**Background**

Our team enters a lightweight class of arena robot fighting. We need one four-wheeled combat robot with a hammer arm, driven by radio. We build and repair it in our own workshop, and service it in the pits with hand tools.

**Goals**

- Keep driving either way up, with 50 mm clear under the body.
- Reach at least 2.5 m/s.
- Strike at least 500 mm ahead of the front wheels with 40 J or more, and hook an opponent on the return stroke.
- Take a detachable 0.5 kg flail at the hammer's end.
- Survive a blocked blow: 35 N m about the arm's pivot must harm neither arm nor drive.
- Run a full three-minute match (0.05 h).
- Allow the hammer and batteries to be changed within 20 minutes.

**Constraints**

- Quantity: one a year.
- Class limit: 27 kg, flail included.
- Supply: 24 V, to suit our chargers. Rated motor power: 1,000 W in all.
- Transit case: 700 mm long, 650 mm wide and 600 mm high inside. The robot travels in it with the hammer fitted and locked.
- The hammer's lock must be placed and pulled with the hand at least 50 mm to the side of the hammer's path.
- One switch must cut drive and weapon together. Loss of radio must stop all motion.
- Environment: indoor arena with dust, metal scraps and hard knocks; random vibration of 0.04 g²/Hz.
- Cost: at most €4,000 for bought parts, material and outside work. Our own workshop hours are not counted.

---

**What a match asks of the machine**

I plan for 25.5 kg, or 250 N, which leaves room for the flail. Half of that weight on one side's tyres, at a friction of 1 and a radius of 0.1 m, gives 12.5 N m a side before they slip. The arm's case is 35 N m at its pivot.

**Decisions**

1. **Tyres taller than the body.** The arm motor is 63 mm across. A 70 mm frame between two 3 mm sheets makes the body 76 mm high. With 50 mm clear and 3.3 mm screw heads on both faces, the tyre must be at least 183 mm. I take 200 mm foam-filled tyres and centre the body on the axles, which leaves 58.7 mm under the heads either way up.

2. **Two drive motors, not four.** A motor for each wheel needs no long chains. But any wheel may have to carry its side alone, so each motor must be full size. Two more at 1.45 kg add 2.9 kg and save about 0.8 kg of chain and sprockets: 27.6 kg, over the limit. They also cost more. So one 250 W brushed gearmotor drives each rear axle, and a 60-pitch chain joins rear to front.
   - Speed: the ratio is 11 × 18/13 = 15.2. At 280 rpm the wheel runs at 2.9 m/s.
   - Torque: the gearbox gives 5.8 × 18/13 = 8 N m at the wheel, reckoned as 7 after losses, and 20 at peak. Slip at 12.5 lies between them, so it is a short-time load. The controller ramps up over 0.6 s, as the nose would lift at about 11 N m a side (an estimate, to be tested).
   - Chain: 12.5 N m on a 27.4 mm pitch radius pulls 456 N. The gearbox shaft is rated for 900 N, so its pinion may overhang.
   - The motors lie end to end across the body with 12 mm between them. This sets the distance between the rails.

3. **Wheels on two unequal bearings.** The wheel's middle is 54.5 mm outside the outer bearing, and the bearings are 63 mm apart. The outer one therefore carries 1.87 times the wheel's load. A 6302, rated 5.4 kN static, allows 2.9 kN at the wheel, over eleven times the robot's weight. It also locates the 15 mm axle. The inner 6002 floats, so no stack of spacers can preload it.

4. **An electric arm, driven by chain.** A gas cylinder could strike as hard, but needs a bottle, regulator and filling gear beside the 24 V supply, and more money. A gearmotor in line with the pivot does not fit: it is 154 mm long, and there are 140 mm between the notch's bulkhead and the side wall. So a 500 W brushed gearmotor lies behind the notch, and a 44-pitch chain drives the pivot.
   - Rated torque is 12.7 × 18/13 = 17.6 N m, reckoned as 16. The controller's current limit of 45 A holds the peak to about 30, or to 16 × 45/30 = 24 if the motor draws 30 A at rated load, as reckoned for the packs.
   - At 35 N m the chain pulls 1.28 kN, above the shaft's 900 N. A stay with a 6002 therefore carries the pinion's outer end and shares the pull.

5. **A clutch on the pivot, not on the motor.** There it guards chain and gearbox alike. Disc springs press two linings on the sprocket with 3,400 N: 2 × 0.3 × 3,400 N × 17 mm = 35 N m. The gearbox then sees 25 N m, against a peak rating of 37. Should the linings' friction rise to 0.4, the arm slips at 46 N m and the gearbox sees 33.

6. **Arm length from the transit case.** The tube ends 630 mm from the pivot. At 750 mm the parked robot would be over 700 mm long and miss the case. The 40 mm square tube with 3 mm wall weighs 0.7 kg. At 35 N m its bending stress is 35,000/5,100 = 7 MPa.
   - Blow: the tube gives 0.10 kg m², and 0.31 kg of tip, plug and bolt at 0.615 m gives 0.12. At 200 rpm that is ½ × 0.22 × 21² = 48 J.
   - The hardened steel tip has a short prong that leads and a long one that trails, to hook on the return.

7. **One pad stops both ends.** A polyurethane pad in the notch holds the parked arm 38° above the rear horizon. A blow that meets nothing is braked from 22° below the front horizon, and can run round to the pad's underside. A second switch slows the returning arm.

8. **The frame sets the bearings; the sheet only covers them.** A welded box would need machining after welding. A folded box cannot hold bearing positions, as its walls may lie half a millimetre off. So 12 mm plates are bolted up on the bench, located by dowels and by posts in bored seats, and lowered into a folded tub. Shims fill what the folds leave.

9. **A lock beside the swing.** A 6 mm pin passes through the left rail and a collar on the pivot shaft, 125 mm from the centre line. Its handle stays 76 mm to the side of the hammer's outermost bolt head. At 35 N m it sees 1.1 kN at each side of the 32 mm collar, and it is rated 16 kN in double shear.

10. **Two packs in parallel.** 1,000 W at 70 % efficiency draws 60 A, or 3 Ah in three minutes. One 3.5 Ah pack would just hold that, but the limits add up to 33 + 33 + 45 = 111 A, too much for its 60 A fuse. Two packs share it, at 56 A each if they share evenly. That is close to the fuses' 60 A, so the split has to be measured, and the current limits lowered if either pack exceeds it.

**Leads**

- Main leads are 6 mm²; motor leads and the arm's feed are 4 mm². Those that pass the motors run in the valleys between them and in clips on the rails, clear of the chains.
- No lead crosses a moving joint.
- Each branch has its own fuse. The main switch, sunk in the rear wall, cuts them all.

**Making one robot**

- Tub and lid: laser-cut and folded 5052, which needs no tooling.
- Rails, blocks, bulkheads, cross member: milled 6061, with related seats bored in one set-up. One rail shape serves both sides.
- Axles and pivot shaft: turned 42CrMo4. Posts, spacers and hubs: turned 6061.
- Stub, side block and tip plug: milled 7075, as they hold the hammer's threads and key.
- Chain guard: printed PETG. Foam pads: laser-cut.
- Bought: gearmotors, controllers, packs, tyres, rims, bearings and 06B chain. All sprockets have 13 or 18 teeth.

**Assembly and service**

1. Fit switch, fuses, supply board, radio window and battery trays to the tub.
2. On the bench, close the bulkheads over pivot shaft and cross member. Add arm motor, clutch and chain.
3. Build each drive side on its rail and bolt it on.
4. Lower the frame into the tub, slide in the shims, and screw it to floor and walls.
5. Fit controllers, leads and packs. Test directions and failsafe before wheels and arm go on.
6. Close the lid, fit wheels and hammer, and put in the lock pin.

For service, turn the main switch off, pull the lock pin and lay the hammer forward on the floor, where it can sink no further. The lock holds it only on its pad, and there the lid is in the way of the inner bolt. Two bolts then release the hammer, and the packs come out after twelve lid screws.

**Check against the brief**

- Either way up: to be tested with the arm raised. Inverted, the robot then stands on its front tyres and its arm, with its weight about 0.11 m behind the tyres' contact (an estimate) and the arm's end 0.57 m behind it. To go over its nose onto its wheels it needs 250 × 0.11/0.57 = 48 N at that end, or 29 N m at 0.61 m. The arm's own weight gives 4 of these, which leaves 25 for the drive, against a peak of 24 to 30. It drives inverted only with the arm laid forward, and with no holding brake the long prong may drag. Before release, the push has to be tested from the pad, and the arm's drive raised if it falls short, which may cost mass and blow speed.
- 50 mm clear: met, 58.7 mm.
- 2.5 m/s: met by calculation, 2.9.
- Reach of 500 mm: met, about 550 at the striking prong.
- 40 J: 48 by calculation, if the arm reaches 200 rpm within its 147° swing; to be tested. That takes 48/2.57 = 19 N m on average, and more for the motor's rotor, whose share has still to be worked out.
- Hooking on the return: to be tested.
- Flail: to be tested. The tip's bolt takes its link; arm speed is then limited to 950° a second.
- 35 N m: met by calculation, with 7 MPa in a tube that yields at about 240, and at most 33 N m on a gearbox rated for 37; clutch slip and the shock of a blow are to be tested.
- Three minutes: met by calculation, 3 Ah of 7.
- 20-minute change: to be tested. The lid must come off, as I keep the armour free of a hatch.
- 27 kg: 26.0 estimated with flail; to be weighed.
- 24 V and 1,000 W: met.
- Transit case: met, about 620 × 558 × 510 mm with the lock pin in.
- Lock: 76 mm at the handle; to be tested with a gloved hand. It may reach 26 mm past the handle toward the hammer; if it needs more, the pin must get a handle that keeps it farther out.
- One switch, radio failsafe: provided for the motors, to be tested; stopping all motion is missed. With no holding brake, a raised arm may sink on someone after the motors stop. Before release, the arm's drive needs a spring-applied brake that holds it, flail on, whenever it is not driven, and that can be let go by hand with the lid on. The model still lacks this brake; its mass comes out of the 1.0 kg still free, and its place has still to be found, as the arm motor ends 10 mm from the left rail.
- Vibration: to be tested. Controllers stand on rubber, packs on foam, and most screws have thread lock.
- Dust and scraps: to be tested. Only the ball bearings are sealed; a guard covers part of the arm's chain.
- Knocks: to be tested. The wheels have no guards.
- €4,000: not costed; bought parts, material and outside work have to be priced and added up before anything is ordered. Brushed motors, two drive motors, common chain parts and tool-free processes serve it.

design.py (build123d, millimetres) builds the pieces and their assembly, and ends with product, the parts list, where each made piece names the folder of its shop programs. Its other words: bodies: what moves as one, the first standing still; joins: how the copies of a body hold; joints: a tree, each at 0 in the pose drawn; stops: copies that meet at the end of a range; couples: gears, screws, belts and cables; followers: pushed along until they touch; rolls: how it runs on the floor; cables: drawn only; order: each copy with the way it comes from, and how far; show: about six seconds of the product at work; along: threaded on before the wire is fixed; beside: lies by the product; in_place: wound, tied or threaded where it sits; yearly: how many are made in a year; spec: the ratings, loads, sizes and flows of such a product; drives: what moves each axis; tools: tool points with their payload. Part 1 of 3:

FILE: design.py
"""A lightweight combat robot with four driven wheels and a hammer arm."""
import math

from build123d import *


# ---- Body. x runs across it, the notched front faces -y
BODY_W, BODY_L, BODY_H = 400, 410, 76
TYRE_D, TYRE_W = 200, 64
AXLE_Z = TYRE_D / 2  # the body is centred on the axles, so the tyres stand out above and below
SHEET = 3  # tub and lid
BEND_R, BEND_CHAMFER = 4, 4.5  # the frame's chamfers clear the tub's bends
FRAME_H = BODY_H - 2 * SHEET
BOTTOM_Z, FLOOR_Z, LID_Z = AXLE_Z - BODY_H / 2, AXLE_Z - FRAME_H / 2, AXLE_Z + FRAME_H / 2
WALL_X, WALL_Y = BODY_W / 2 - SHEET, BODY_L / 2 - SHEET  # inner faces
WALL_H = BODY_H - SHEET - 0.5  # the lid seats on the frame, just clear of the walls
CORNER_GAP, CORNER_RELIEF, WING_Z = 0.5, 3, 9  # open corners of the folded tub
AXLE_SLOT = 22  # the axles drop into the side walls from above
NOTCH_W, NOTCH_Y, NOTCH_R = 88, -72, 3
LID_FRONT_Y = -190
LIP_X0, LIP_X1, LIP_Y = 132, WALL_X - 0.5, 0.5 - WALL_Y  # the lid's lips, behind the front panels
LIP_R, LIP_H = 6, 24

# ---- Screws
CLEAR = {3: 3.4, 4: 4.5, 5: 5.5, 6: 6.6, 8: 9, 10: 11}
PITCH = {3: 0.5, 4: 0.7, 5: 0.8, 6: 1, 8: 1.25, 10: 1.5, 12: 1.75}
EDGE_TAP, END_TAP, TAP_RUNOUT = 11, 16, 3  # thread depths, and the drill's run past them
LEAD_IN = 0.5
POST_SEAT, POST_SINK, POST_PLAY = 12, 3, 0.04  # the frame's posts stand in bored seats, H7
POST_D, HEAD_SINK = POST_SEAT - POST_PLAY, (10, 3)  # and their M5 heads lie flush
DOWEL, DOWEL_FIT = (5, 16), 0.02  # tight by this in the cross member, and free by it in the bulkheads

# ---- Chains, ISO 606 06B-1
CHAIN_P, ROLLER_D, TOOTH_W = 9.525, 6.35, 5.3
CHAIN_INNER, CHAIN_OUTER, CHAIN_W = 5.72, 10.7, 13.5  # between the inner plates, over the outer ones, over the pins
CHAIN_PIN, CHAIN_H = 3.28, 8.26  # a connecting link's clip stands out 3.3 more, and has its room on the outward side
PINION_N, WHEEL_N, LINK_N = 13, 18, 13
TENSIONER_AT, TENSIONER_D = (75, 20), 20  # its roller, from the front axle, presses one run inward
TENSIONER_TRAVEL = (6, 24)  # takes up 6 mm of chain
LINK_CHAIN = (LINK_N, LINK_N, 60, (Vector(*TENSIONER_AT), -(TENSIONER_D + CHAIN_H) / 2 - 0.2))  # teeth in front, teeth behind, pitches, idler
DRIVE_CHAIN = (PINION_N, WHEEL_N, 30)
ARM_CHAIN = (WHEEL_N, PINION_N, 44)


def pitch_r(teeth):
    return CHAIN_P / 2 / math.sin(math.pi / teeth)


def chain_legs(wheels):
    """Runs and wraps of a chain laid clockwise round wheels (centre, radius; negative outside the loop): pitches, wheel, heading, turn a pitch."""
    pairs, legs = list(zip(wheels, wheels[1:] + wheels[:1])), []
    headings = [math.degrees(math.atan2((b - a).Y, (b - a).X) + math.asin((q - r) / (b - a).length)) for (a, r), (b, q) in pairs]
    for ((a, r), (b, q)), heading, onward in zip(pairs, headings, headings[1:] + headings[:1]):
        step = 2 * math.degrees(math.asin(CHAIN_P / 2 / q))
        legs.append((math.sqrt((b - a).length ** 2 - (q - r) ** 2) / CHAIN_P, (a, r), heading, 0))
        legs.append(((heading - onward) % math.copysign(360, q) / step, (b, q), heading, step))
    return legs


def chain_layout(n1, n2, links, *idlers):
    """Centre distance, the first sprocket's angle when the second has a gap at 0, and the places of the pins."""
    centres, pins = links * CHAIN_P / 2, []
    for _ in range(12):
        legs = chain_legs([(Vector(), pitch_r(n1)), *idlers, (Vector(centres, 0), pitch_r(n2))])
        centres += (links - sum(leg[0] for leg in legs)) * CHAIN_P / 2
    s = first = (sum(leg[0] for leg in legs[:-3]) + (legs[-3][2] + 90) * n2 / 360) % 1
    for pitches, (centre, r), heading, step in legs:
        while s < pitches:
            pins.append(centre + Vector(0 if step else s * CHAIN_P, r).rotate(Axis.Z, heading - s * step))
            s += 1
        s -= pitches
    return centres, legs[0][2] + 90 - first * 360 / n1, pins


WHEELBASE, FRONT_TURN, _ = chain_layout(*LINK_CHAIN)
DRIVE_CENTRES, PINION_TURN, _ = chain_layout(*DRIVE_CHAIN)
ARM_CENTRES, CLUTCH_TURN, _ = chain_layout(*ARM_CHAIN)
AXLE_Y = WHEELBASE / 2
DRIVE_MOTOR_Y = AXLE_Y - DRIVE_CENTRES

# ---- Gearmotors
DRIVE_GEARBOX, DRIVE_CAN = (52, 40), (58, 76)  # diameter, length
ARM_GEARBOX, ARM_CAN = (60, 52), (63, 102)
MOTOR_PILOT, MOTOR_PILOT_H, MOTOR_PCD, MOTOR_TAP = 30, 2, 44, 10
MOTOR_SHAFT, MOTOR_SHOULDER, MOTOR_TRAVEL = 15, 2.4, 1.5  # the motors slide either way to tension their chains
SHAFT_TAP = (0.3, 12)  # a shaft ends so far short of its washer, and is tapped so deep
GEARBOX_RECESS, CRADLE_PLAY = DRIVE_GEARBOX[0] + 1, 0.3  # room round a gearbox in the rail, and round a can in its cradle
SPANNER_ROOM = (76, 2)  # a band across the rail lets a spanner in behind the chain
LUG_Z, LUG_H, LUG_D, LUG_ANGLES = 10, 4, 5.5, (38, 52)  # terminals: from the can's end, and from its top
PINION_L, ARM_PINION_L = 20, 25

# ---- Keys, DIN 6885 A: width, depth in the shaft, depth in the hub
KEY_15, KEY_20 = (5, 3, 2.3), (6, 3.5, 2.8)
PINION_KEY_L, ARM_KEY_L, SHORT_KEY_L, LONG_KEY_L = 18, 25, 16, 32
STUB_KEY_L, LOCK_KEY_L = 28, 40

# ---- Drive sides, from the middle outward
PLATE = 12  # rails, bulkheads and cross member
RAIL_SCREW_X, BLOCK_SCREW_X, BLOCK_SCREW_Y = 125, 172, 28  # three lid screws over each axle
RAIL_X, RAIL_END_Y = RAIL_SCREW_X - PLATE / 2, 161
RAIL_SCREW_Y = (-AXLE_Y, -5, AXLE_Y)  # the middle one in the floor only
RAIL_WINDOWS = [(-83, 0, 16, 58), (-58, 23, 22, 12), (-50, -23, 38, 12), (-8, 0, 36, 36), (83, 0, 16, 58), (137, 0, 13, 58)]  # middle, length, height; they save weight
POCKET_R = 5.5
AXLE_D = 15
BEARING, WHEEL_BEARING = (32, 9, 20.4), (42, 13, 23.7)  # 6002 and 6302: outside, width, over the inner ring
WHEEL_SEAT, WHEEL_SHOULDER = WHEEL_BEARING[0] - 0.02, 36  # N7; the 6302 is shut in between this shoulder and the wall's shim, and locates the axle
BEARING_SEAT, BEARING_SHOULDER, BEARING_FLOAT = BEARING[0] + 0.02, 27, 0.5  # H7; a 6002 floats in its seat, so that no stack preloads it
SPACER_D, SPACER_BORE, SPACER_L, SPACER_EDGE = 20, 15.25, 8, 0.3
SLIP = 0.2  # play of a pilot
SPROCKET_L, SPROCKET_HUB = 18, 28  # ISO 606 allows a hub of 29.3 under a chain on 13 teeth
LONG_SPACER_L = SPACER_L + SPROCKET_L
INNER_BEARING_X = RAIL_X + PLATE - BEARING[1]
WHEEL_SPROCKET_X = RAIL_X + PLATE + SPACER_L
LINK_SPROCKET_X = WHEEL_SPROCKET_X + SPROCKET_L
DRIVE_FACE_X = WHEEL_SPROCKET_X + TOOTH_W - PINION_L - MOTOR_SHOULDER
MOTOR_WEB = RAIL_X + PLATE - SPANNER_ROOM[1] - DRIVE_FACE_X  # what is left of the rail under a gearbox
WALL_SHIM_T, WALL_SHIM_Z, WALL_SHIM_SLOT = 1, (-25, 34), 30  # cut from 0.5 to 1.5 sheet, to fill what the folded tub leaves
BLOCK_X = WALL_X - WALL_SHIM_T
OUTER_BEARING_X = BLOCK_X - WHEEL_BEARING[1]
BLOCK_FLANGE_T, BLOCK_BAND_T, BLOCK_T = 10, 15, 30
BLOCK_EAR, BLOCK_GAP = 9, 42  # four ears take the screws of lid and floor, and the long chain runs between them
BLOCK_IN, BLOCK_STEP, BLOCK_KNEE, BLOCK_OUT, BLOCK_END = -36, 34, 47, 60, 12  # from the axle toward the body's end; the end's height
WALL_SCREW_Y = (-30, 52)
BLOCK_POSTS, BLOCK_POST_TAP = [(41, -25), (41, 25)], 14  # two posts line each block up with its rail
BLOCK_POST_X = RAIL_X + PLATE - POST_SINK
BLOCK_POST_L = BLOCK_X - BLOCK_FLANGE_T + POST_SINK - BLOCK_POST_X
TENSIONER_Y = TENSIONER_AT[0] - AXLE_Y
TENSIONER_FOOT, TENSIONER_PIN, TENSIONER_L, TENSIONER_PLAY = 17, 12, 36.6, 0.3
ROLLER_L = TENSIONER_L - TENSIONER_FOOT - TENSIONER_PLAY
SQUARE_NUT, NUT_POCKET = (10, 5), (10.3, 32, 5.5)  # DIN 557 M6

# ---- Wheels
WHEEL_X = 244
TREAD_R, TREAD_DEPTH = 22, 3  # radius of the shoulders
TREAD_BLOCKS, TREAD_GAP, TREAD_RIB = 40, 4, 14
CARCASS, BEAD_SQUEEZE = 7, 1  # each rim half stretches its bead by this much, and squeezes it sideways
RIM_D, RIM_W, RIM_FLANGE = 94, 48, 110
RIM_T, RIM_BORE, RIM_PCD = 1.5, 32, 56
HUB_X, HUB_END_X = BLOCK_X + SPACER_L, 259
HUB_NECK, HUB_FLANGE, HUB_FLANGE_T = 30, 70, 10
AXLE_HEAD, AXLE_END_X, AXLE_THREAD = 3, 279, 12
THREAD_RELIEF = (9.4, 3.15)  # diameter and width behind M12
AXLE_SEAT_END = HUB_END_X - 3 - INNER_BEARING_X  # short of the hub's end, so that the nut clamps
HUB_KEY_X = (HUB_X + HUB_END_X) / 2 - 1
REAR_KEY = (LINK_SPROCKET_X, LONG_KEY_L)  # place, length
FRONT_KEY = (LINK_SPROCKET_X + SPROCKET_L / 2, SHORT_KEY_L)

# ---- Arm; lengths run along it from the pivot
PIVOT_Y, ARM_ANGLE = -160, 53  # the angle is above the rear horizon
ARM_BACK, ARM_STRIKE, ARM_FORWARD = 38, 185, 202  # on the pad, with the tip on the floor, and on the forward limit switch
ARM_SLOW = 120  # on its way back the arm is braked to a crawl from here
ARM_RUN_OUT = 360 - ARM_BACK  # a blow that meets nothing is braked on its way round to the pad's underside
TUBE, TUBE_FROM, TUBE_TO, TUBE_R = 40, 40, 630, 1
TUBE_WALL = 3
STUB, STUB_TAIL, STUB_TO, STUB_CHAMFER = TUBE - 2 * TUBE_WALL - 0.4, 34, 135, 1
STUB_HOLLOW = (22, 85)  # drilled into the end that lies in the tube, to save weight
SIDE_BLOCK_T, ARM_BOLTS = 22, (65, 115)
ARM_BOLT_HEAD = 15  # the heads pass the left wall, and clamp stub, right wall and side block solid
ARM_X = STUB / 2 + TUBE_WALL - TUBE / 2
TIP_AT, TIP_T, TIP_R = 615, 10, 1.5
TIP_GROOVE, TIP_PLAY = 3, 0.2
TIP_OUTLINE = [(-20, -16), (0, -28), (6, -50), (7, -76), (12, -103), (25, -90), (18, -70), (16, -32),  # along the arm, and forward, from its bolt
               (23, -14), (23, 24), (8, 26), (-3, 47), (-7, 17), (-20, 6)]
TIP_PLUG_L = 2 * (TUBE_TO - TIP_AT)

# ---- Pivot, clutch and stops
PIVOT_D, PIVOT_PLAY, END_PLAY = 20, 0.04, 0.1
BULKHEAD_X, BULKHEAD_FRONT_Y, BULKHEAD_END_Y = NOTCH_W / 2 + 1, CORNER_GAP - WALL_Y, 52  # they back the front panels, cradle the motors and carry the lid's middle
BULKHEAD_SCREWS = {6: (-178, -88), 4: (17,)}
BULKHEAD_WEB, POCKET_END_Y, POCKET_Z = 4, -77, (-18, 30)  # a pocket in the hidden face saves weight
CROSS_Y, CROSS_SCREW_Z, DOWEL_Z = NOTCH_Y + PLATE / 2, 17, 29
TIE_POST_X = BULKHEAD_X + PLATE - POST_SINK
TIE_POST_L = RAIL_X + POST_SINK - TIE_POST_X
STAY_T, STAY_BOSS, STAY_EYE, PINION_SPACER_L = 10, 40, 18, 11  # the stay carries the arm pinion's outer bearing, and takes the chain's pull
HALF_POST_L = (TIE_POST_L - STAY_T) / 2
BUSH_SEAT, BUSH_L, BUSH_FLANGE, BUSH_FLANGE_T = 26, 15, 32, 3  # H7
BUSH_D = BUSH_SEAT + 0.045  # s7
SHIM_D, SHIM_T = 28, 1
COLLAR_D, COLLAR_BORE, COLLAR_L = 26, 20.25, BULKHEAD_X - BUSH_FLANGE_T - STUB / 2 - 0.2
SHOULDER_X = BULKHEAD_X + PLATE + SHIM_T + END_PLAY
FLATS_D, FLATS_AF, FLATS_PLAY = 18, 13, 0.15
CLUTCH_D, CLUTCH_T, LINING_T = 44, 7, 2
CLUTCH_L = 2 * (CLUTCH_T + LINING_T) + TOOTH_W
CLUTCH_BORE, CLUTCH_BUSH_D, CLUTCH_BUSH_L = 24, 23.9, 8.3  # the bush leaves the linings 1 mm to wear
DISC_D, DISC_BORE, DISC_T = 25, 12.2, 1.5  # DIN 2093 A 25
DISC_FREE, DISC_FITTED, DISC_PAIRS = 2.05, 1.82, 3  # nested pairs: their 3400 N give 35 N m at a friction of 0.3, and the nut can raise that to 5860 N
PAIR_H = DISC_FITTED + DISC_T
CLUTCH_SEAT_X, PIVOT_END_X = SHOULDER_X + CLUTCH_L - 1, 111
SPRING_SEAT_X = CLUTCH_SEAT_X + 7  # a plain length centres the springs; the thread runs out into it
ARM_CHAIN_X, ARM_MOTOR_Y = SHOULDER_X + CLUTCH_L / 2, PIVOT_Y + ARM_CENTRES
PAD_W, PAD_T, PAD_H = 40, 24, 69
PAD_SCREW_Z, PAD_SLEEVE = (-10.5, 10.5), (12, 6.4, 20)
PAD_HOLE, PAD_CBORE = PAD_SLEEVE[0] - 0.5, 19  # the pad grips its sleeves, which take the screws' clamp
CAM_T, CAM_R, CAM_RISE = 8, 16, 2.5
CAM_RAMP, CAM_SPARE = 10, 10  # degrees of a ramp, and of a lobe past the pad
LIMIT_SPACER = (6, 3.2, CAM_T)  # the upper switch stands out to the forward cam
LIMIT_ANGLE = 50  # the rollers stand above and below the rear horizon
LIMIT_SIZE, LIMIT_HOLES, LIMIT_TAB = (27.8, 15.9, 10.3), ((-11.1, 5.15), (11.1, -5.15)), 4.8  # V3 switch
LIMIT_HINGE, LIMIT_TILT, LIMIT_LEVER, LIMIT_ROLLER, LIMIT_TRAVEL = (-11.5, 8.2), 6.89, 25, 4.8, 6.8
GUARD_R, GUARD_T, GUARD_H, GUARD_ARC = 34, 2.4, 24, 52
GUARD_BOSS, GUARD_BOSS_H, GUARD_SCREW = 12, 5, (-30.5, 27.5)

# ---- Weapon lock. With the arm on its pad, the pin goes through the lid's slot, the left rail and a collar on the pivot shaft, 100 mm beside the swing
LOCK_PIN, LOCK_HANDLE, LOCK_BALL = (6, 80, 7), (32, 12, 13), 2.2  # diameter, grip and tip
LOCK_ANGLE, LOCK_HOLE, LOCK_MOUTH = 136, 6.1, 9  # above the rear horizon; H11 in the rail; lead-in
LOCK_D, LOCK_L, LOCK_SCREW = 32, 59, (12, 6)  # the collar; its set screw, from the cams, and that screw's length
LOCK_BORE, LOCK_RING, BALL_ROOM = 33.5, 26, (29, 11)  # in the rail: room for the collar, metal round the pivot, and a hole in which the balls open
LOCK_END_X, PIVOT_LEFT_X = SHOULDER_X + 2 * CAM_T + LOCK_L, 102

# ---- Electrics
PACK, PACK_R, PACK_EDGE = (88, 116, 48), 11, 2  # twenty sub-C cells
PACK_X, PACK_Y = 70, 136
TRAY, TRAY_WINDOW, TRAY_HOLES = (PACK[0], 108, 5), (72, 34), (72, 96)  # the straps pass under it, inside the armour
CUSHION_T, FOAM_SQUEEZE, BUFFER = 4, 1 / 3, (50, 24, 10)  # foam under a pack, and behind it, where it is squeezed by 2
FENCE, FENCE_L, FENCE_HOLES = (25, 3), 80, ((-25, 10), (25, 10))  # an angle in front of it
STRAP_W, STRAP_T, STRAP_Y, STRAP_GROOVE = 20, 1.5, 32, (21, 2)
PACK_Z = FLOOR_Z + TRAY[2] + CUSHION_T * (1 - FOAM_SQUEEZE)
FENCES_AT = [Pos(x, PACK_Y - PACK[1] / 2, FLOOR_Z) * Rot(0, 0, 180) for x in (-PACK_X, PACK_X)]
POWER_PLUG, POWER_NOSE, POWER_PITCH, POWER_X = (21, 13, 10), (18, 8, 7), 11, -16  # both poles in one polarised plug
SERVO_PLUG, SERVO_DEPTH, SERVO_PITCH = (7.8, 2.6, 14), 6, 2.54  # three pins
PLUG_GRIP = 0.04  # a socket is this much narrower than its plug
CONTROLLER, CONTROLLER_CASE, CONTROLLER_HOLES, MOUNT_H = (66, 36, 3), (44, 36, 20), (56, 22), 10
TERMINAL_X, TERMINAL_H, TERMINAL_PITCH = 16, 8, 6
SOCKET_X, SOCKET_PITCH = -14, 11
DRIVE_CONTROLLER_AT = Pos(100, -112, FLOOR_Z + MOUNT_H) * Rot(0, 0, 90)
ARM_CONTROLLER_AT = Pos(-99, -108, FLOOR_Z + MOUNT_H) * Rot(0, 0, 90)
AISLE_L, AISLE_T, AISLE_H, AISLE_HOLES, AISLE_TAP = 66, 12, 22, 56, 10.5  # fuses and block stand between the packs
FUSE_AT, FUSE_W, FUSE_STUDS, FUSE_WAY = Pos(10, 105, FLOOR_Z), 26, (13, 30), (7, 27)
BUS_AT, BUS_W, BUS_PITCH = Pos(-17, 121, FLOOR_Z), 12, 10
WELL, WELL_D, SWITCH_WING = (50, 50, 18), 40, 12  # the switch's wing lies 7 behind the armour
SWITCH_HOLE, SWITCH_SCREWS, SWITCH_FLANGE = 23, 56, 5
SWITCH_D, SWITCH_L, SWITCH_STUD = 42, 32, (9, 8, 14)
WINDOW_X, WINDOW_Z = 150, 108
WINDOW, WINDOW_CUT, WINDOW_HOLES, WINDOW_R = (66, 46, 3), (42, 24), (54, 34), 5
LAMP, LAMP_FLANGE, LAMP_SEAT, LAMP_HOLE, LAMP_AT = (3, 5), (3.8, 1), 3.1, 5, (0, -17.5)  # shows through the rear wall that the robot is live
RECEIVER, TAPE_T, RECEIVER_PITCH = (40, 24, 14), 1, 8
BOARD, BOARD_HOLES, BOARD_HOLE, BOARD_R = (60, 32, 1.6), (52, 24), 3.2, 2
STANDOFF_H, STANDOFF_AF = 8, 5.5
BOARD_AT = Pos(150, 178, FLOOR_Z + STANDOFF_H)
BOARD_IN, BOARD_OUT, BOARD_PLUG_PITCH = (-24, 0), (24, 0), 2.5  # JST XH
CLIP_D, CLIP_W, CLIP_T, CLIP_BEND = (9, 16), 10, 1.2, 1  # P-clips, left and right
CLIP_GAP, CLIP_HOLE, CLIP_SCREW, CLIP_END = 0.2, 4.4, 8, 13  # screw and end from the loop's inside
CLIP_Y, CLIP_Z = -54, 124
HOOK, HOOK_T, HOOK_Z = (12, 12, 4.2), 0.8, 122.5  # adhesive clips on the rails
HOOKS = [(-1, RAIL_SCREW_Y[1]), (1, RAIL_SCREW_Y[1]), (1, AXLE_Y)]
UPPER_WAY, UPPER_WAY_D = (10.5, CLIP_Z - AXLE_Z), 13  # the leads cross the bulkheads in the valleys between the motors
LOWER_WAY, LOWER_WAY_SLOT = (8.5, -24), (12.5, 7)
MAIN, MOTOR, SIGNAL, THIN = 5, 4, 2.5, 1.6  # over the silicone of 6 mm2, 4 mm2, a three-core lead and 0.5 mm2

SIDES = (-1, 1)  # left, right
CORNERS = [(s, e) for s in SIDES for e in (-1, 1)]  # left front, left rear, right front, right rear
UP, DOWN = (Align.CENTER, Align.CENTER, Align.MIN), (Align.CENTER, Align.CENTER, Align.MAX)
FLIP = Rot(180, 0, 0)


def grid(x, y):
    return [(i * x / 2, j * y / 2) for i in (-1, 1) for j in (-1, 1)]


def polar(r, angle):
    return r * math.cos(math.radians(angle)), r * math.sin(math.radians(angle))


def spot(place, *point):
    return tuple((place * Pos(*point)).position)


def side(s, x, y, turn=0, z=AXLE_Z):
    """A place on the left or right, with Z outward and X to the rear."""
    return Plane((s * x, y, z), x_dir=(0, 1, 0), z_dir=(s, 0, 0)).location * Rot(0, 0, turn)


def axle(s, e, x):
    return side(s, x, e * AXLE_Y, FRONT_TURN if e < 0 else 0)


def pivot(x, turn=ARM_ANGLE):
    """A place on the pivot, with Z to the right and X up the arm."""
    return side(1, x, PIVOT_Y, turn)


def tail(x):
    return pivot(x, ARM_ANGLE + 180)


def tube(x):
    return pivot(ARM_X + x)


def rear(x, y, z):
    """A place on the rear wall, with Z to the front."""
    return Pos(x, y, z) * Rot(90, 0, 0)


ROLLER_AT = Vector(*LIMIT_HINGE) + Vector(LIMIT_LEVER, 1.2 + LIMIT_ROLLER / 2).rotate(Axis.Z, LIMIT_TILT)
LIMITS_AT = [side(s, s * -(BULKHEAD_X + PLATE + out + LIMIT_SIZE[2] / 2), PIVOT_Y, LIMIT_ANGLE + 90) * Pos(-ROLLER_AT.X, -ROLLER_AT.Y - CAM_R - LIMIT_ROLLER / 2, -LIMIT_SIZE[2] / 2) for s, out in ((1, CAM_T), (-1, 0))]  # forward, back
LEVER_R, LEVER_REACH = ((ROLLER_AT + Vector(0, y) - Vector(*LIMIT_HINGE)).length for y in (0, CAM_R + LIMIT_ROLLER / 2))  # from its hinge to the roller, and to the pivot
LEVER_FREE, LEVER_DOWN = (math.degrees(math.acos((LEVER_R ** 2 + LEVER_REACH ** 2 - (r + LIMIT_ROLLER / 2) ** 2) / (2 * LEVER_R * LEVER_REACH))) for r in (CAM_R, CAM_R + CAM_RISE))
LEVERS_PRESSED = (0, LEVER_DOWN - LEVER_FREE)
LIMIT_SCREWS = [(y, z - AXLE_Z) for place in LIMITS_AT for _, y, z in (spot(place, *hole) for hole in LIMIT_HOLES)]
GUARD_SCREWS = [(GUARD_SCREW[0], j * GUARD_SCREW[1]) for j in (-1, 1)]
MOTOR_SCREWS, RIM_SCREWS = ([polar(pcd / 2, 45 + 90 * k) for k in range(4)] for pcd in (MOTOR_PCD, RIM_PCD))
MOUNTS = [spot(place, *hole)[:2] for place in (DRIVE_CONTROLLER_AT, ARM_CONTROLLER_AT) for hole in grid(*CONTROLLER_HOLES)]
STANDOFFS = [spot(BOARD_AT, *hole)[:2] for hole in grid(*BOARD_HOLES)]
LID_M6 = [(s * x, e * y) for s, e in CORNERS for x, y in ((RAIL_SCREW_X, AXLE_Y), (BLOCK_SCREW_X, AXLE_Y + BLOCK_SCREW_Y))]
LID_M4 = [(s * BLOCK_SCREW_X, e * (AXLE_Y - BLOCK_SCREW_Y)) for s, e in CORNERS]
UNDER_BULKHEADS = {m: [(s * (BULKHEAD_X + PLATE / 2), y) for s in SIDES for y in places] for m, places in BULKHEAD_SCREWS.items()}
FLOOR_M6 = [*LID_M6, *[(s * RAIL_SCREW_X, RAIL_SCREW_Y[1]) for s in SIDES], *UNDER_BULKHEADS[6]]
FLOOR_M4 = [*LID_M4, *UNDER_BULKHEADS[4], *[spot(place, 0, j * AISLE_HOLES / 2)[:2] for place in (BUS_AT, FUSE_AT) for j in (-1, 1)]]
FENCE_SCREWS = [spot(place, *hole)[:2] for place in FENCES_AT for hole in FENCE_HOLES]
TRAY_SCREWS = [(s * PACK_X + x, PACK_Y + y) for s in SIDES for x, y in grid(*TRAY_HOLES)]
FLOOR_HOLES = {6: FLOOR_M6, 4: FLOOR_M4 + FENCE_SCREWS + TRAY_SCREWS, 3: MOUNTS + STANDOFFS}
STRAPS = [(s * PACK_X, PACK_Y + e * STRAP_Y) for s, e in CORNERS]
WALL_SCREWS = [e * (AXLE_Y + y) for e in (-1, 1) for y in WALL_SCREW_Y]
SWITCH_EARS, WELL_EARS = ([polar(i * SWITCH_SCREWS / 2, angle) for i in (-1, 1)] for angle in (45, -45))
WELL_SCREWS = [(x, AXLE_Z + z) for x, z in WELL_EARS]
LAMP_IN_WALL = (WINDOW_X + LAMP_AT[0], WINDOW_Z + LAMP_AT[1])
WINDOW_SCREWS = [(WINDOW_X + x, WINDOW_Z + z) for x, z in grid(*WINDOW_HOLES)]

RAIL_THREADS = {4: [(CLIP_Y, s * (CLIP_Z - AXLE_Z - d / 2 - CLIP_SCREW)) for s, d in zip(SIDES, CLIP_D)]}
RAIL_POSTS = [(e * (AXLE_Y + y), z) for e in (-1, 1) for y, z in BLOCK_POSTS]
TENSIONER_MIDDLE = (TENSIONER_Y, sum(TENSIONER_TRAVEL) / 2)

# Blind tapped holes in the edges of the plates: mouth, way in, thread, depth.
RAIL_TAPS = [((y, j * FRAME_H / 2, PLATE / 2), (0, -j, 0), 6, EDGE_TAP) for y in RAIL_SCREW_Y for j in (-1, 1)]
BLOCK_TAPS = [((i * BLOCK_SCREW_Y, j * FRAME_H / 2, BLOCK_SCREW_X - BLOCK_X), (0, -j, 0), m, EDGE_TAP) for i, m in ((1, 6), (-1, 4)) for j in (-1, 1)]
BULKHEAD_TAPS = [((y, -FRAME_H / 2, PLATE / 2), (0, 1, 0), m, EDGE_TAP) for m, places in BULKHEAD_SCREWS.items() for y in places]
CROSS_TAPS = [((i * BULKHEAD_X, j * CROSS_SCREW_Z, PLATE / 2), (-i, 0, 0), 6, END_TAP) for i in SIDES for j in (-1, 0, 1)]
CROSS_DOWELS = [((i * BULKHEAD_X, j * DOWEL_Z, PLATE / 2), (-i, 0, 0)) for i, j in CORNERS]
BULKHEAD_HOLES = {CLEAR[6]: [(CROSS_Y, j * CROSS_SCREW_Z) for j in (-1, 0, 1)]}
BULKHEAD_DOWELS = [(CROSS_Y, j * DOWEL_Z) for j in (-1, 1)]


# ======== Features that several pieces share
def tapped_hole(mouth, way, m, depth):
    with BuildPart(mode=Mode.PRIVATE) as hole:
        with Locations(Plane(mouth, z_dir=way)):
            Cylinder(m / 2, depth, align=UP)
            Cylinder(round(m - PITCH[m], 1) / 2, depth + TAP_RUNOUT, align=UP)
    return hole.part


def revolved(*points):
    """A solid of revolution about Z from the (radius, z) corners of its half section."""
    with BuildPart(mode=Mode.PRIVATE) as solid:
        with BuildSketch(Plane.XZ) as section:
            Polygon(*points, align=None)
        revolve(section.sketch, axis=Axis.Z)
    return solid.part


def bore(d, z0, z1):
    """A through bore with a lead-in at each end."""
    r, c = d / 2, LEAD_IN
    return revolved((0, z0), (r + c, z0), (r, z0 + c), (r, z1 - c), (r + c, z1), (0, z1))


def pin_hole(d, mouth, way, depth):
    """A hole for the lock pin, with its lead-in."""
    cone = (LOCK_MOUTH - d) / 2
    return Plane(mouth, z_dir=way) * revolved((0, 0), (LOCK_MOUTH / 2, 0), (d / 2, cone), (d / 2, depth), (0, depth))


def hub_keyway(d, key, z0, z1):
    with BuildPart(mode=Mode.PRIVATE) as way:
        with Locations((0, 0, z0)):
            Box(d / 2 + key[2], key[0], z1 - z0, align=(Align.MIN, Align.CENTER, Align.MIN))
    return way.part


def key_place(d, key, z):
    """The floor of a key seat in the +X side of a shaft."""
    return Plane((d / 2 - key[1], 0, z), x_dir=(0, 0, 1), z_dir=(1, 0, 0))


def key_seat(d, key, z, length):
    with BuildPart(mode=Mode.PRIVATE) as seat:
        with BuildSketch(key_place(d, key, z)) as outline:
            SlotOverall(length, key[0])
        extrude(outline.sketch, amount=d / 2)
    return seat.part


def flats_hole(height):
    with BuildPart(mode=Mode.PRIVATE) as hole:
        with BuildSketch() as outline:
            Circle((FLATS_D + FLATS_PLAY) / 2)
            Rectangle(FLATS_AF + FLATS_PLAY, 2 * FLATS_D, mode=Mode.INTERSECT)
        extrude(outline.sketch, amount=height)
    return hole.part


def motor_slots(y):
    """Pilot and screw slots for a gearbox's face."""
    with BuildPart(mode=Mode.PRIVATE) as slots:
        with BuildSketch() as outline:
            with Locations((y, 0)):
                SlotCenterToCenter(2 * MOTOR_TRAVEL, MOTOR_PILOT + SLIP)
                with Locations(*MOTOR_SCREWS):
                    SlotCenterToCenter(2 * MOTOR_TRAVEL, CLEAR[5])
        extrude(outline.sketch, amount=PLATE)
    return slots.part


def thread_end(shoulder, end):
    """Corners of an M12 end with its relief, from the shoulder to the axis."""
    r, (relief, width) = AXLE_THREAD / 2, THREAD_RELIEF
    return [(relief / 2, shoulder), (relief / 2, shoulder + width), (r, shoulder + width), (r, end - 1.2), (r - 1.2, end), (0, end)]


def ring(outside, inside, length, lead=0):
    with BuildPart(mode=Mode.PRIVATE) as part:
        Cylinder(outside / 2, length, align=UP)
        Cylinder(inside / 2, length, align=UP, mode=Mode.SUBTRACT)
        if lead:
            chamfer(part.edges().filter_by(GeomType.CIRCLE), lead)
    return part.part


# ======== Body
def make_tub():
    outer = BEND_R + SHEET
    with BuildPart() as tub:
        for plane, width, length in ((Plane.YZ, BODY_L, BODY_W), (Plane.XZ, BODY_W, BODY_L - 2 * (outer + CORNER_RELIEF))):
            with BuildSketch(plane) as channel:  # floor with front and rear walls, then with side walls
                with Locations((0, BOTTOM_Z + BODY_H)):
                    RectangleRounded(width, 2 * BODY_H, outer)
                    RectangleRounded(width - 2 * SHEET, 2 * (BODY_H - SHEET), BEND_R, mode=Mode.SUBTRACT)
                with Locations((0, BOTTOM_Z + WALL_H / 2)):
                    Rectangle(width, WALL_H, mode=Mode.INTERSECT)
            extrude(amount=length / 2, both=True)
            if plane == Plane.YZ:
                with Locations(*[(s * BODY_W / 2, 0, BOTTOM_Z) for s in SIDES]):
                    Box(2 * outer, BODY_L - 2 * outer, SHEET, align=UP, mode=Mode.SUBTRACT)  # room for the side bends
        with Locations(*[(s * (WALL_X + SHEET / 2), 0, BOTTOM_Z + WING_Z) for s in SIDES]):
            Box(SHEET, 2 * (WALL_Y - CORNER_GAP), WALL_H - WING_Z, align=UP)  # the side walls reach into the corners
        with BuildSketch():
            with Locations((0, NOTCH_Y)):
                RectangleRounded(NOTCH_W, BODY_L / 2, NOTCH_R, align=(Align.CENTER, Align.MAX))
        extrude(amount=LID_Z, mode=Mode.SUBTRACT)
        with BuildSketch(Plane.XY.offset(BOTTOM_Z)):
            for m, places in FLOOR_HOLES.items():
                with Locations(*places):
                    Circle(CLEAR[m] / 2)
        extrude(amount=SHEET, mode=Mode.SUBTRACT)
        with BuildSketch(Plane.YZ):
            with Locations(*[(e * AXLE_Y, LID_Z) for e in (-1, 1)]):
                SlotCenterToCenter(FRAME_H, AXLE_SLOT, rotation=90)
            with Locations(*[(y, AXLE_Z) for y in WALL_SCREWS]):
                Circle(CLEAR[6] / 2)
        extrude(amount=BODY_W / 2, both=True, mode=Mode.SUBTRACT)
        with BuildSketch(Plane.XZ.offset(-BODY_L / 2)):  # switch well, power lamp and radio window
            with Locations((0, AXLE_Z)):
                Circle(WELL_D / 2)
            with Locations(*WELL_SCREWS):
                Circle(CLEAR[5] / 2)
            with Locations(LAMP_IN_WALL):
                Circle(LAMP_HOLE / 2)
            with Locations((WINDOW_X, WINDOW_Z)):
                RectangleRounded(*WINDOW_CUT, WINDOW_R)
            with Locations(*WINDOW_SCREWS):
                Circle(CLEAR[4] / 2)
        extrude(amount=SHEET, mode=Mode.SUBTRACT)
    return tub.part


def make_lid():
    with BuildPart() as lid:
        with BuildSketch():
            with Locations((0, LID_FRONT_Y)):
                Rectangle(BODY_W, BODY_L / 2 - LID_FRONT_Y, align=(Align.CENTER, Align.MIN))
            with Locations((0, NOTCH_Y)):
                RectangleRounded(NOTCH_W, BODY_L / 2, NOTCH_R, align=(Align.CENTER, Align.MAX), mode=Mode.SUBTRACT)
        extrude(amount=SHEET)
        with BuildSketch(Plane.YZ.offset(LIP_X0), Plane.YZ.offset(-LIP_X1)):  # lips that turn down behind the front panels
            with Locations((LIP_Y, SHEET)):
                RectangleRounded(2 * LIP_H, 2 * LIP_H, LIP_R + SHEET, align=(Align.MIN, Align.MAX))
            with Locations((LIP_Y + SHEET, 0)):
                RectangleRounded(2 * LIP_H, 2 * LIP_H, LIP_R, align=(Align.MIN, Align.MAX), mode=Mode.SUBTRACT)
            with Locations((LIP_Y, SHEET)):
                Rectangle(LID_FRONT_Y - LIP_Y, LIP_H, align=(Align.MIN, Align.MAX), mode=Mode.INTERSECT)
        extrude(amount=LIP_X1 - LIP_X0)
        for m, places in ((6, LID_M6), (4, LID_M4)):
            with Locations(*places):
                Cylinder(CLEAR[m] / 2, SHEET, align=UP, mode=Mode.SUBTRACT)
    return lid.part


LOCK_WAY = polar(1, 180 - LOCK_ANGLE)  # the pin's way in, in the left rail, whose Y points down
RAIL_NOSE = [(PIVOT_Y - LOCK_RING, LOCK_RING * math.tan(math.radians(90 - LOCK_ANGLE / 2))), (PIVOT_Y - (LOCK_RING - FRAME_H / 2 * LOCK_WAY[1]) / LOCK_WAY[0], FRAME_H / 2)]
RAIL_OUTLINE = [(y, j * z) for j in (-1, 1) for y, z in [*RAIL_NOSE, (RAIL_END_Y, FRAME_H / 2)][::-j]]
BALL_ROOM_AT = (PIVOT_Y + BALL_ROOM[0] * LOCK_WAY[0], BALL_ROOM[0] * LOCK_WAY[1])
RAIL_LOCK = (LOCK_HOLE, (PIVOT_Y - LOCK_RING * LOCK_WAY[0], -LOCK_RING * LOCK_WAY[1], PLATE / 2), (*LOCK_WAY, 0), LOCK_RING + BALL_ROOM[0] - BALL_ROOM[1] / 4)


def make_rail():  # one shape serves both sides
    with BuildPart() as rail:
        with BuildSketch():
            Polygon(*RAIL_OUTLINE, align=None)
            for y, z, length, height in RAIL_WINDOWS:
                with Locations((y, z)):
                    RectangleRounded(length, height, POCKET_R, mode=Mode.SUBTRACT)
        extrude(amount=PLATE)
        seat, floor = BEARING_SEAT / 2, PLATE - BEARING[1] - BEARING_FLOAT
        with Locations((-AXLE_Y, 0), (AXLE_Y, 0)):
            add(revolved((0, 0), (BEARING_SHOULDER / 2, 0), (BEARING_SHOULDER / 2, floor), (seat, floor), (seat, PLATE - LEAD_IN), (seat + LEAD_IN, PLATE), (0, PLATE)), mode=Mode.SUBTRACT)
        with Locations((PIVOT_Y, 0)):
            add(bore(LOCK_BORE, 0, PLATE), mode=Mode.SUBTRACT)
        add(pin_hole(*RAIL_LOCK), mode=Mode.SUBTRACT)
        with BuildSketch():
            with Locations((DRIVE_MOTOR_Y, 0)):
                SlotCenterToCenter(2 * MOTOR_TRAVEL, GEARBOX_RECESS)
        extrude(amount=DRIVE_FACE_X - RAIL_X, mode=Mode.SUBTRACT)
        with Locations((DRIVE_MOTOR_Y, 0, PLATE)):
            Box(SPANNER_ROOM[0], FRAME_H, SPANNER_ROOM[1], align=DOWN, mode=Mode.SUBTRACT)
        add(motor_slots(DRIVE_MOTOR_Y), mode=Mode.SUBTRACT)
        with BuildSketch():
            with Locations(TENSIONER_MIDDLE):
                SlotCenterToCenter(TENSIONER_TRAVEL[1] - TENSIONER_TRAVEL[0], CLEAR[6], rotation=90)
        extrude(amount=PLATE, mode=Mode.SUBTRACT)
        with BuildSketch():
            with Locations(TENSIONER_MIDDLE):
                RectangleRounded(*NUT_POCKET[:2], NUT_POCKET[0] / 4)
        extrude(amount=NUT_POCKET[2], mode=Mode.SUBTRACT)
        for d, places in ((CLEAR[6], [(CROSS_Y, 0)]), (CLEAR[5], RAIL_POSTS), (BALL_ROOM[1], [BALL_ROOM_AT]), *RAIL_THREADS.items()):
            with Locations(*places):
                Cylinder(d / 2, PLATE, align=UP, mode=Mode.SUBTRACT)
        with Locations(*RAIL_POSTS):
            Cylinder(HEAD_SINK[0] / 2, HEAD_SINK[1], align=UP, mode=Mode.SUBTRACT)
        with Locations((CROSS_Y, 0, 0), *[(y, z, PLATE - POST_SINK) for y, z in RAIL_POSTS]):
            Cylinder(POST_SEAT / 2, POST_SINK, align=UP, mode=Mode.SUBTRACT)
        for hole in RAIL_TAPS:
            add(tapped_hole(*hole), mode=Mode.SUBTRACT)
    return rail.part


BLOCK_OUTLINE = [(y, j * z / 2) for j in (-1, 1) for y, z in ((BLOCK_IN, FRAME_H), (BLOCK_KNEE, FRAME_H), (BLOCK_OUT, BLOCK_END))[::-j]]


def make_bearing_block():
    with BuildPart() as block:
        with BuildSketch():
            Polygon(*BLOCK_OUTLINE, align=None)
        extrude(amount=-BLOCK_FLANGE_T, dir=(0, 0, 1))
        with Locations((BLOCK_IN, 0)):
            Box(BLOCK_STEP - BLOCK_IN, FRAME_H, BLOCK_T, align=(Align.MIN, Align.CENTER, Align.MAX))
        with Locations((0, 0, -BLOCK_BAND_T)):
            Box(2 * BLOCK_OUT, FRAME_H - 2 * BLOCK_EAR, BLOCK_T, align=DOWN, mode=Mode.SUBTRACT)
            Box(BLOCK_GAP, FRAME_H, BLOCK_T, align=DOWN, mode=Mode.SUBTRACT)
        with Locations(*[Pos(0, j * FRAME_H / 2, 0) * Rot(45, 0, 0) for j in (-1, 1)]):
            Box(2 * BLOCK_OUT, BEND_CHAMFER * math.sqrt(2), BEND_CHAMFER * math.sqrt(2), mode=Mode.SUBTRACT)  # clears the tub's bend
        seat, floor = WHEEL_SEAT / 2, -WHEEL_BEARING[1]
        add(revolved((0, 0), (seat + LEAD_IN, 0), (seat, -LEAD_IN), (seat, floor), (WHEEL_SHOULDER / 2, floor), (WHEEL_SHOULDER / 2, -BLOCK_BAND_T), (0, -BLOCK_BAND_T)), mode=Mode.SUBTRACT)
        with Locations(*[(y, 0) for y in WALL_SCREW_Y]):
            Cylinder(3, BLOCK_BAND_T, align=DOWN, mode=Mode.SUBTRACT)
        with Locations(*BLOCK_POSTS):
            CounterBoreHole(CLEAR[5] / 2, HEAD_SINK[0] / 2, HEAD_SINK[1], BLOCK_FLANGE_T)
            with Locations((0, 0, -BLOCK_FLANGE_T)):
                Cylinder(POST_SEAT / 2, POST_SINK, align=UP, mode=Mode.SUBTRACT)
        for hole in BLOCK_TAPS:
            add(tapped_hole(*hole), mode=Mode.SUBTRACT)
    return block.part


def make_block_post():
    with BuildPart() as post:
        Cylinder(POST_D / 2, BLOCK_POST_L, align=UP)
        chamfer(post.edges().filter_by(GeomType.CIRCLE), LEAD_IN)
        for z, way in ((0, 1), (BLOCK_POST_L, -1)):
            add(tapped_hole((0, 0, z), (0, 0, way), 5, BLOCK_POST_TAP), mode=Mode.SUBTRACT)
    return post.part


def make_wall_shim():  # slides down over the axle
    bottom, top = WALL_SHIM_Z
    with BuildPart() as shim:
        with BuildSketch():
            with Locations((BLOCK_IN, bottom)):
                RectangleRounded(BLOCK_OUT - BLOCK_IN, top - bottom, NOTCH_R, align=(Align.MIN, Align.MIN))
            SlotCenterPoint((0, bottom / 2), (0, bottom), WALL_SHIM_SLOT, mode=Mode.SUBTRACT)
            with Locations(*[(y, 0) for y in WALL_SCREW_Y]):
                Circle(CLEAR[6] / 2, mode=Mode.SUBTRACT)
        extrude(amount=WALL_SHIM_T / 2, both=True)
    return shim.part


BULKHEAD_OUTLINE = [(BULKHEAD_FRONT_Y + BEND_CHAMFER, -FRAME_H / 2), (BULKHEAD_END_Y, -FRAME_H / 2), (BULKHEAD_END_Y, FRAME_H / 2), (BULKHEAD_FRONT_Y, FRAME_H / 2), (BULKHEAD_FRONT_Y, BEND_CHAMFER - FRAME_H / 2)]
# The z of the hidden face, the front end of its pocket, and tapped holes by thread.
SWITCH_BULKHEAD = (0, -118, {3: LIMIT_SCREWS})
MOTOR_BULKHEAD = (PLATE, -140, {3: [(PIVOT_Y + y, z) for y, z in GUARD_SCREWS]})


def fork_outline():
    """The cradle of a drive motor's can, open to the rear."""
    front, back = DRIVE_MOTOR_Y - MOTOR_TRAVEL, BULKHEAD_END_Y + 1
    with BuildSketch(mode=Mode.PRIVATE) as outline:
        SlotCenterPoint(((front + back) / 2, 0), (back, 0), DRIVE_CAN[0] + CRADLE_PLAY)
    return outline.sketch


def pocket_outline(front_y):
    with BuildSketch(mode=Mode.PRIVATE) as outline:
        with Locations((front_y, POCKET_Z[0])):
            RectangleRounded(POCKET_END_Y - front_y, POCKET_Z[1] - POCKET_Z[0], POCKET_R, align=(Align.MIN, Align.MIN))
    return outline.sketch


def bulkhead(hidden_z, pocket_y, threads):
    inward = DOWN if hidden_z else UP
    with BuildPart(mode=Mode.PRIVATE) as plate:
        with BuildSketch() as outline:
            Polygon(*BULKHEAD_OUTLINE, align=None)
            add(fork_outline(), mode=Mode.SUBTRACT)
            with Locations(UPPER_WAY):
                Circle(UPPER_WAY_D / 2, mode=Mode.SUBTRACT)
            with Locations(LOWER_WAY):
                SlotOverall(*LOWER_WAY_SLOT, rotation=90, mode=Mode.SUBTRACT)
        extrude(outline.sketch, amount=PLATE)
        with BuildSketch(Plane.XY.offset(BULKHEAD_WEB if hidden_z else 0)) as pocket:
            add(pocket_outline(pocket_y))
        extrude(pocket.sketch, amount=PLATE - BULKHEAD_WEB, mode=Mode.SUBTRACT)
        with Locations((PIVOT_Y, 0)):
            add(bore(BUSH_SEAT, 0, PLATE), mode=Mode.SUBTRACT)
        with Locations((CROSS_Y, 0, hidden_z)):
            Cylinder(POST_SEAT / 2, POST_SINK, align=inward, mode=Mode.SUBTRACT)
        for d, places in (*BULKHEAD_HOLES.items(), (DOWEL[0] + DOWEL_FIT, BULKHEAD_DOWELS), *threads.items()):
            with Locations(*places):
                Cylinder(d / 2, PLATE, align=UP, mode=Mode.SUBTRACT)
        for hole in BULKHEAD_TAPS:
            add(tapped_hole(*hole), mode=Mode.SUBTRACT)
    return plate.part


def make_switch_bulkhead():  # left of the notch
    with BuildPart() as plate:
        add(bulkhead(*SWITCH_BULKHEAD))
        with BuildSketch():
            with Locations((ARM_MOTOR_Y, 0)):
                SlotCenterToCenter(2 * MOTOR_TRAVEL, ARM_CAN[0] + CRADLE_PLAY)  # cradle of the arm motor's can
        extrude(amount=PLATE, mode=Mode.SUBTRACT)
    return plate.part


def make_motor_bulkhead():  # right of the notch
    with BuildPart() as plate:
        add(bulkhead(*MOTOR_BULKHEAD))
        add(motor_slots(ARM_MOTOR_Y), mode=Mode.SUBTRACT)
    return plate.part


def make_cross_member():
    with BuildPart() as member:
        Box(2 * BULKHEAD_X, FRAME_H, PLATE, align=UP)
        with Locations(*[(0, z) for z in PAD_SCREW_Z]):
            Cylinder(3, PLATE, align=UP, mode=Mode.SUBTRACT)
        for hole in CROSS_TAPS:
            add(tapped_hole(*hole), mode=Mode.SUBTRACT)
        with Locations(*[Plane(mouth, z_dir=way) for mouth, way in CROSS_DOWELS]):
            Cylinder((DOWEL[0] - DOWEL_FIT) / 2, DOWEL[1] / 2, align=UP, mode=Mode.SUBTRACT)
            Cylinder((DOWEL[0] - SLIP) / 2, DOWEL[1] / 2 + TAP_RUNOUT, align=UP, mode=Mode.SUBTRACT)
    return member.part


def make_tie_post():
    return ring(POST_D, CLEAR[6], TIE_POST_L, SPACER_EDGE)


def make_half_post():  # two of them clamp the pinion's stay
    return ring(POST_D, CLEAR[6], HALF_POST_L, SPACER_EDGE)


STAY_EYE_AT = (CROSS_Y - ARM_MOTOR_Y, 0)


def make_pinion_stay():
    slant = 90 + math.degrees(math.asin((STAY_EYE - STAY_BOSS) / 2 / STAY_EYE_AT[0]))
    with BuildPart() as stay:
        with BuildSketch():
            with BuildLine():
                boss = CenterArc((0, 0), STAY_BOSS / 2, -slant, 2 * slant)
                eye = CenterArc(STAY_EYE_AT, STAY_EYE / 2, slant, 360 - 2 * slant)
                Line(boss @ 1, eye @ 0)
                Line(eye @ 1, boss @ 0)
            make_face()
            with Locations(STAY_EYE_AT):
                SlotCenterToCenter(2 * MOTOR_TRAVEL, CLEAR[6], mode=Mode.SUBTRACT)
        extrude(amount=STAY_T)
        add(bore(BEARING_SEAT, 0, STAY_T), mode=Mode.SUBTRACT)
    return stay.part


def make_pinion_spacer():
    return ring(SPACER_D, SPACER_BORE, PINION_SPACER_L, SPACER_EDGE)


# ======== Wheel drive
AXLE_L = AXLE_END_X - INNER_BEARING_X
AXLE_SEAT = [(SPACER_D / 2, 0), (AXLE_D / 2, 0), (AXLE_D / 2, AXLE_SEAT_END - LEAD_IN), (AXLE_D / 2 - LEAD_IN, AXLE_SEAT_END)]
AXLE_PROFILE = [(0, -AXLE_HEAD), (SPACER_D / 2 - LEAD_IN, -AXLE_HEAD), (SPACER_D / 2, LEAD_IN - AXLE_HEAD), *AXLE_SEAT, *thread_end(AXLE_SEAT_END, AXLE_L)]


def axle_keys(sprocket_key):
    return [(x - INNER_BEARING_X, length) for x, length in (sprocket_key, (HUB_KEY_X, LONG_KEY_L))]


def keyed_axle(sprocket_key):  # 15 h6 in a 6002 and a 6302 bearing
    with BuildPart(mode=Mode.PRIVATE) as shaft:
        add(revolved(*AXLE_PROFILE))
        for z, length in axle_keys(sprocket_key):
            add(key_seat(AXLE_D, KEY_15, z, length), mode=Mode.SUBTRACT)
    return shaft.part


def make_front_axle():
    return keyed_axle(FRONT_KEY)


def make_rear_axle():
    return keyed_axle(REAR_KEY)


def make_axle_spacer():
    return ring(SPACER_D, SPACER_BORE, SPACER_L, SPACER_EDGE)


def make_long_spacer():
    return ring(SPACER_D, SPACER_BORE, LONG_SPACER_L, SPACER_EDGE)


HUB_L, HUB_FACE, HUB_BORE, HUB_PILOT = HUB_END_X - HUB_X, WHEEL_X - RIM_T - HUB_X, AXLE_D + 0.03, RIM_BORE - SLIP

def make_hub():
    with BuildPart() as hub:
        Cylinder(HUB_NECK / 2, HUB_FACE, align=UP)
        with Locations((0, 0, HUB_FACE)):
            Cylinder(HUB_FLANGE / 2, HUB_FLANGE_T, align=DOWN)
            Cylinder(HUB_PILOT / 2, HUB_L - HUB_FACE, align=UP)
        chamfer(hub.edges().filter_by(GeomType.CIRCLE).filter_by(lambda e: e.radius > RIM_BORE or not 0.1 < e.center().Z < HUB_L - 0.1), LEAD_IN)
        add(bore(HUB_BORE, 0, HUB_L), mode=Mode.SUBTRACT)
        add(hub_keyway(AXLE_D, KEY_15, 0, HUB_L), mode=Mode.SUBTRACT)
        with Locations(*RIM_SCREWS):
            Cylinder(3, HUB_L, align=UP, mode=Mode.SUBTRACT)
    return hub.part


TENSIONER_PROFILE = [(TENSIONER_D / 2 - LEAD_IN, 0), (TENSIONER_D / 2, LEAD_IN), (TENSIONER_D / 2, TENSIONER_FOOT), (TENSIONER_PIN / 2, TENSIONER_FOOT), (TENSIONER_PIN / 2, TENSIONER_L - LEAD_IN), (TENSIONER_PIN / 2 - LEAD_IN, TENSIONER_L)]


def make_tensioner_post():
    with BuildPart() as post:
        add(revolved((0, 0), *TENSIONER_PROFILE, (0, TENSIONER_L)))
        Cylinder(CLEAR[6] / 2, TENSIONER_L, align=UP, mode=Mode.SUBTRACT)
    return post.part


def make_tensioner_roller():
    return ring(TENSIONER_D, TENSIONER_PIN + SLIP, ROLLER_L, LEAD_IN)


def tyre_section(inset):
    """The tyre's half section, or that of the room inside it."""
    tall, beads = (TYRE_D - RIM_FLANGE) / 2 + 16, RIM_W + 2 * BEAD_SQUEEZE
    with BuildSketch(Plane.XZ, mode=Mode.PRIVATE) as section:
        with Locations((TYRE_D / 2 - tall / 2, 0)):
            RectangleRounded(tall - 2 * inset, TYRE_W - 2 * inset, TREAD_R - inset)
        if not inset:
            with Locations((RIM_FLANGE / 2, 0)):
                Rectangle(RIM_FLANGE - RIM_D + 2 * BEAD_SQUEEZE, beads)
            Rectangle(RIM_D - 2 * BEAD_SQUEEZE, TYRE_W, mode=Mode.SUBTRACT)
            with Locations((0, beads), (0, -beads)):
                Rectangle(RIM_FLANGE + 1, beads, mode=Mode.SUBTRACT)  # seats of the rim's flanges
        else:
            Rectangle(RIM_FLANGE, TYRE_W, mode=Mode.SUBTRACT)
    return section.sketch


def make_tyre():
    with BuildPart() as tyre:
        revolve(tyre_section(0), axis=Axis.Z)
        with BuildPart(mode=Mode.PRIVATE) as gaps:  # between the tread's blocks
            with PolarLocations(TYRE_D / 2 - 11, TREAD_BLOCKS):
                with Locations((0, 0, TYRE_W / 4 + TREAD_RIB / 2), (0, 0, -TYRE_W / 4 - TREAD_RIB / 2)):
                    Box(12, TREAD_GAP, TYRE_W / 2, align=(Align.MIN, Align.CENTER, Align.CENTER))
            with Locations((0, 0, TREAD_RIB / 2), (0, 0, -TREAD_RIB / 2)):
                Cylinder(TYRE_D / 2 + 2, TREAD_GAP * 0.6)
            revolve(tyre_section(TREAD_DEPTH), axis=Axis.Z, mode=Mode.SUBTRACT)
            Cylinder(RIM_FLANGE / 2 + CARCASS, TYRE_W, mode=Mode.SUBTRACT)
        add(gaps.part, mode=Mode.SUBTRACT)
        revolve(tyre_section(CARCASS), axis=Axis.Z, mode=Mode.SUBTRACT)
    return tyre.part


def make_tyre_fill():
    with BuildPart() as fill:
        revolve(tyre_section(CARCASS + 0.2), axis=Axis.Z)
    return fill.part


def make_rim_half():
    r, w, t = RIM_D / 2, RIM_W / 2, RIM_T
    with BuildPart() as rim:
        with BuildSketch(Plane.XZ) as section:
            Polygon((RIM_BORE / 2, 0), (r - 9, 0), (r, 12), (r, w), (RIM_FLANGE / 2, w), (RIM_FLANGE / 2, w + 4), (RIM_FLANGE / 2 - t, w + 4), (RIM_FLANGE / 2 - t, w + t), (r - t, w + t), (r - t, 12.5), (r - 9.75, t), (RIM_BORE / 2, t), align=None)
        revolve(axis=Axis.Z)
        with Locations(*RIM_SCREWS):
            Cylinder(CLEAR[6] / 2, t, align=UP, mode=Mode.SUBTRACT)
    return rim.part


# ======== Arm
def make_arm_tube():
    with BuildPart() as arm:
        with BuildSketch(Plane.YZ.offset(TUBE_FROM)):
            RectangleRounded(TUBE, TUBE, TUBE_R)
            Rectangle(TUBE - 2 * TUBE_WALL, TUBE - 2 * TUBE_WALL, mode=Mode.SUBTRACT)
        extrude(amount=TUBE_TO - TUBE_FROM)
        with Locations(*[(x, 0) for x in ARM_BOLTS]):
            Cylinder(CLEAR[8] / 2, TUBE, mode=Mode.SUBTRACT)
            Cylinder(ARM_BOLT_HEAD / 2, TUBE / 2, align=DOWN, mode=Mode.SUBTRACT)
        with Locations((TIP_AT, 0)):
            Cylinder(CLEAR[10] / 2, TUBE / 2, align=DOWN, mode=Mode.SUBTRACT)
    return arm.part


def make_stub():  # its tail points along +X
    with BuildPart() as stub:
        with Locations((STUB_TAIL, 0)):
            Box(STUB_TAIL + STUB_TO, STUB, STUB, align=(Align.MAX, Align.CENTER, Align.CENTER))
        chamfer(stub.edges().filter_by(Axis.Z).group_by(Axis.X)[0], 2 * STUB_CHAMFER)  # lead-in for the tube
        chamfer(stub.edges().group_by(Axis.Z)[0] + stub.edges().group_by(Axis.Z)[-1], STUB_CHAMFER)
        add(bore(PIVOT_D, -STUB / 2, STUB / 2), mode=Mode.SUBTRACT)
        add(hub_keyway(PIVOT_D, KEY_20, -STUB / 2, STUB / 2), mode=Mode.SUBTRACT)
        with Locations(*[(-x, 0) for x in ARM_BOLTS]):
            Cylinder(CLEAR[8] / 2, STUB, mode=Mode.SUBTRACT)
        with Locations(Plane.YZ.offset(-STUB_TO)):
            Cylinder(STUB_HOLLOW[0] / 2, STUB_HOLLOW[1], align=UP, mode=Mode.SUBTRACT)
        with Locations(Plane.YZ):
            Cylinder(3, STUB_TAIL, align=UP, mode=Mode.SUBTRACT)  # set screw on the key
    return stub.part


def make_side_block():  # the nut plate of the arm's bolts
    with BuildPart() as block:
        with Locations((TUBE_FROM, 0)):
            Box(STUB_TO - TUBE_FROM, TUBE, SIDE_BLOCK_T, align=(Align.MIN, Align.CENTER, Align.MIN))
        with Locations(*[(x, 0) for x in ARM_BOLTS]):
            Cylinder(4, SIDE_BLOCK_T, align=UP, mode=Mode.SUBTRACT)
    return block.part


def make_tip():
    with BuildPart() as tip:
        with BuildSketch() as outline:
            Polygon(*TIP_OUTLINE, align=None)
            fillet(outline.vertices(), TIP_R)
            Circle(CLEAR[10] / 2, mode=Mode.SUBTRACT)
        extrude(amount=TIP_T)
        with Locations((0, 0, TIP_T)):
            Box(2 * TUBE, TUBE + TIP_PLAY, TIP_GROOVE, align=DOWN, mode=Mode.SUBTRACT)  # straddles the tube
    return tip.part


def make_tip_plug():  # fills the tube's end against crushing, and takes the tip's bolt
    with BuildPart() as plug:
        Box(TIP_PLUG_L, STUB, STUB, align=UP)
        chamfer(plug.edges().filter_by(Axis.Z).group_by(Axis.X)[0], 2 * STUB_CHAMFER)
        chamfer(plug.edges().group_by(Axis.Z)[0] + plug.edges().group_by(Axis.Z)[-1], STUB_CHAMFER)
        Cylinder(5, STUB, align=UP, mode=Mode.SUBTRACT)
    return plug.part


# ======== Pivot, clutch and stops
JOURNAL_D = PIVOT_D - PIVOT_PLAY  # f7 in sintered bushes
PIVOT_KEYS = [(0, STUB_KEY_L), (-(SHOULDER_X + PIVOT_LEFT_X - 1) / 2, LOCK_KEY_L)]  # the second for both cams and the lock collar
PIVOT_PROFILE = [(JOURNAL_D / 2 - LEAD_IN, -PIVOT_LEFT_X), (JOURNAL_D / 2, LEAD_IN - PIVOT_LEFT_X), (JOURNAL_D / 2, SHOULDER_X - LEAD_IN), (JOURNAL_D / 2 - LEAD_IN, SHOULDER_X),
                 (FLATS_D / 2, SHOULDER_X), (FLATS_D / 2, CLUTCH_SEAT_X - LEAD_IN), (FLATS_D / 2 - LEAD_IN, CLUTCH_SEAT_X), (AXLE_THREAD / 2, CLUTCH_SEAT_X), *thread_end(SPRING_SEAT_X, PIVOT_END_X)[3:5]]


def make_pivot_shaft():
    with BuildPart() as shaft:
        add(revolved((0, -PIVOT_LEFT_X), *PIVOT_PROFILE, (0, PIVOT_END_X)))
        for z, length in PIVOT_KEYS:
            add(key_seat(PIVOT_D, KEY_20, z, length), mode=Mode.SUBTRACT)
        with Locations(*[(i * (FLATS_AF + FLATS_D) / 2, 0, SHOULDER_X) for i in (-1, 1)]):
            Box(FLATS_D, FLATS_D, CLUTCH_SEAT_X - SHOULDER_X, align=UP, mode=Mode.SUBTRACT)
    return shaft.part


def make_pivot_collar():
    return ring(COLLAR_D, COLLAR_BORE, COLLAR_L, LEAD_IN)
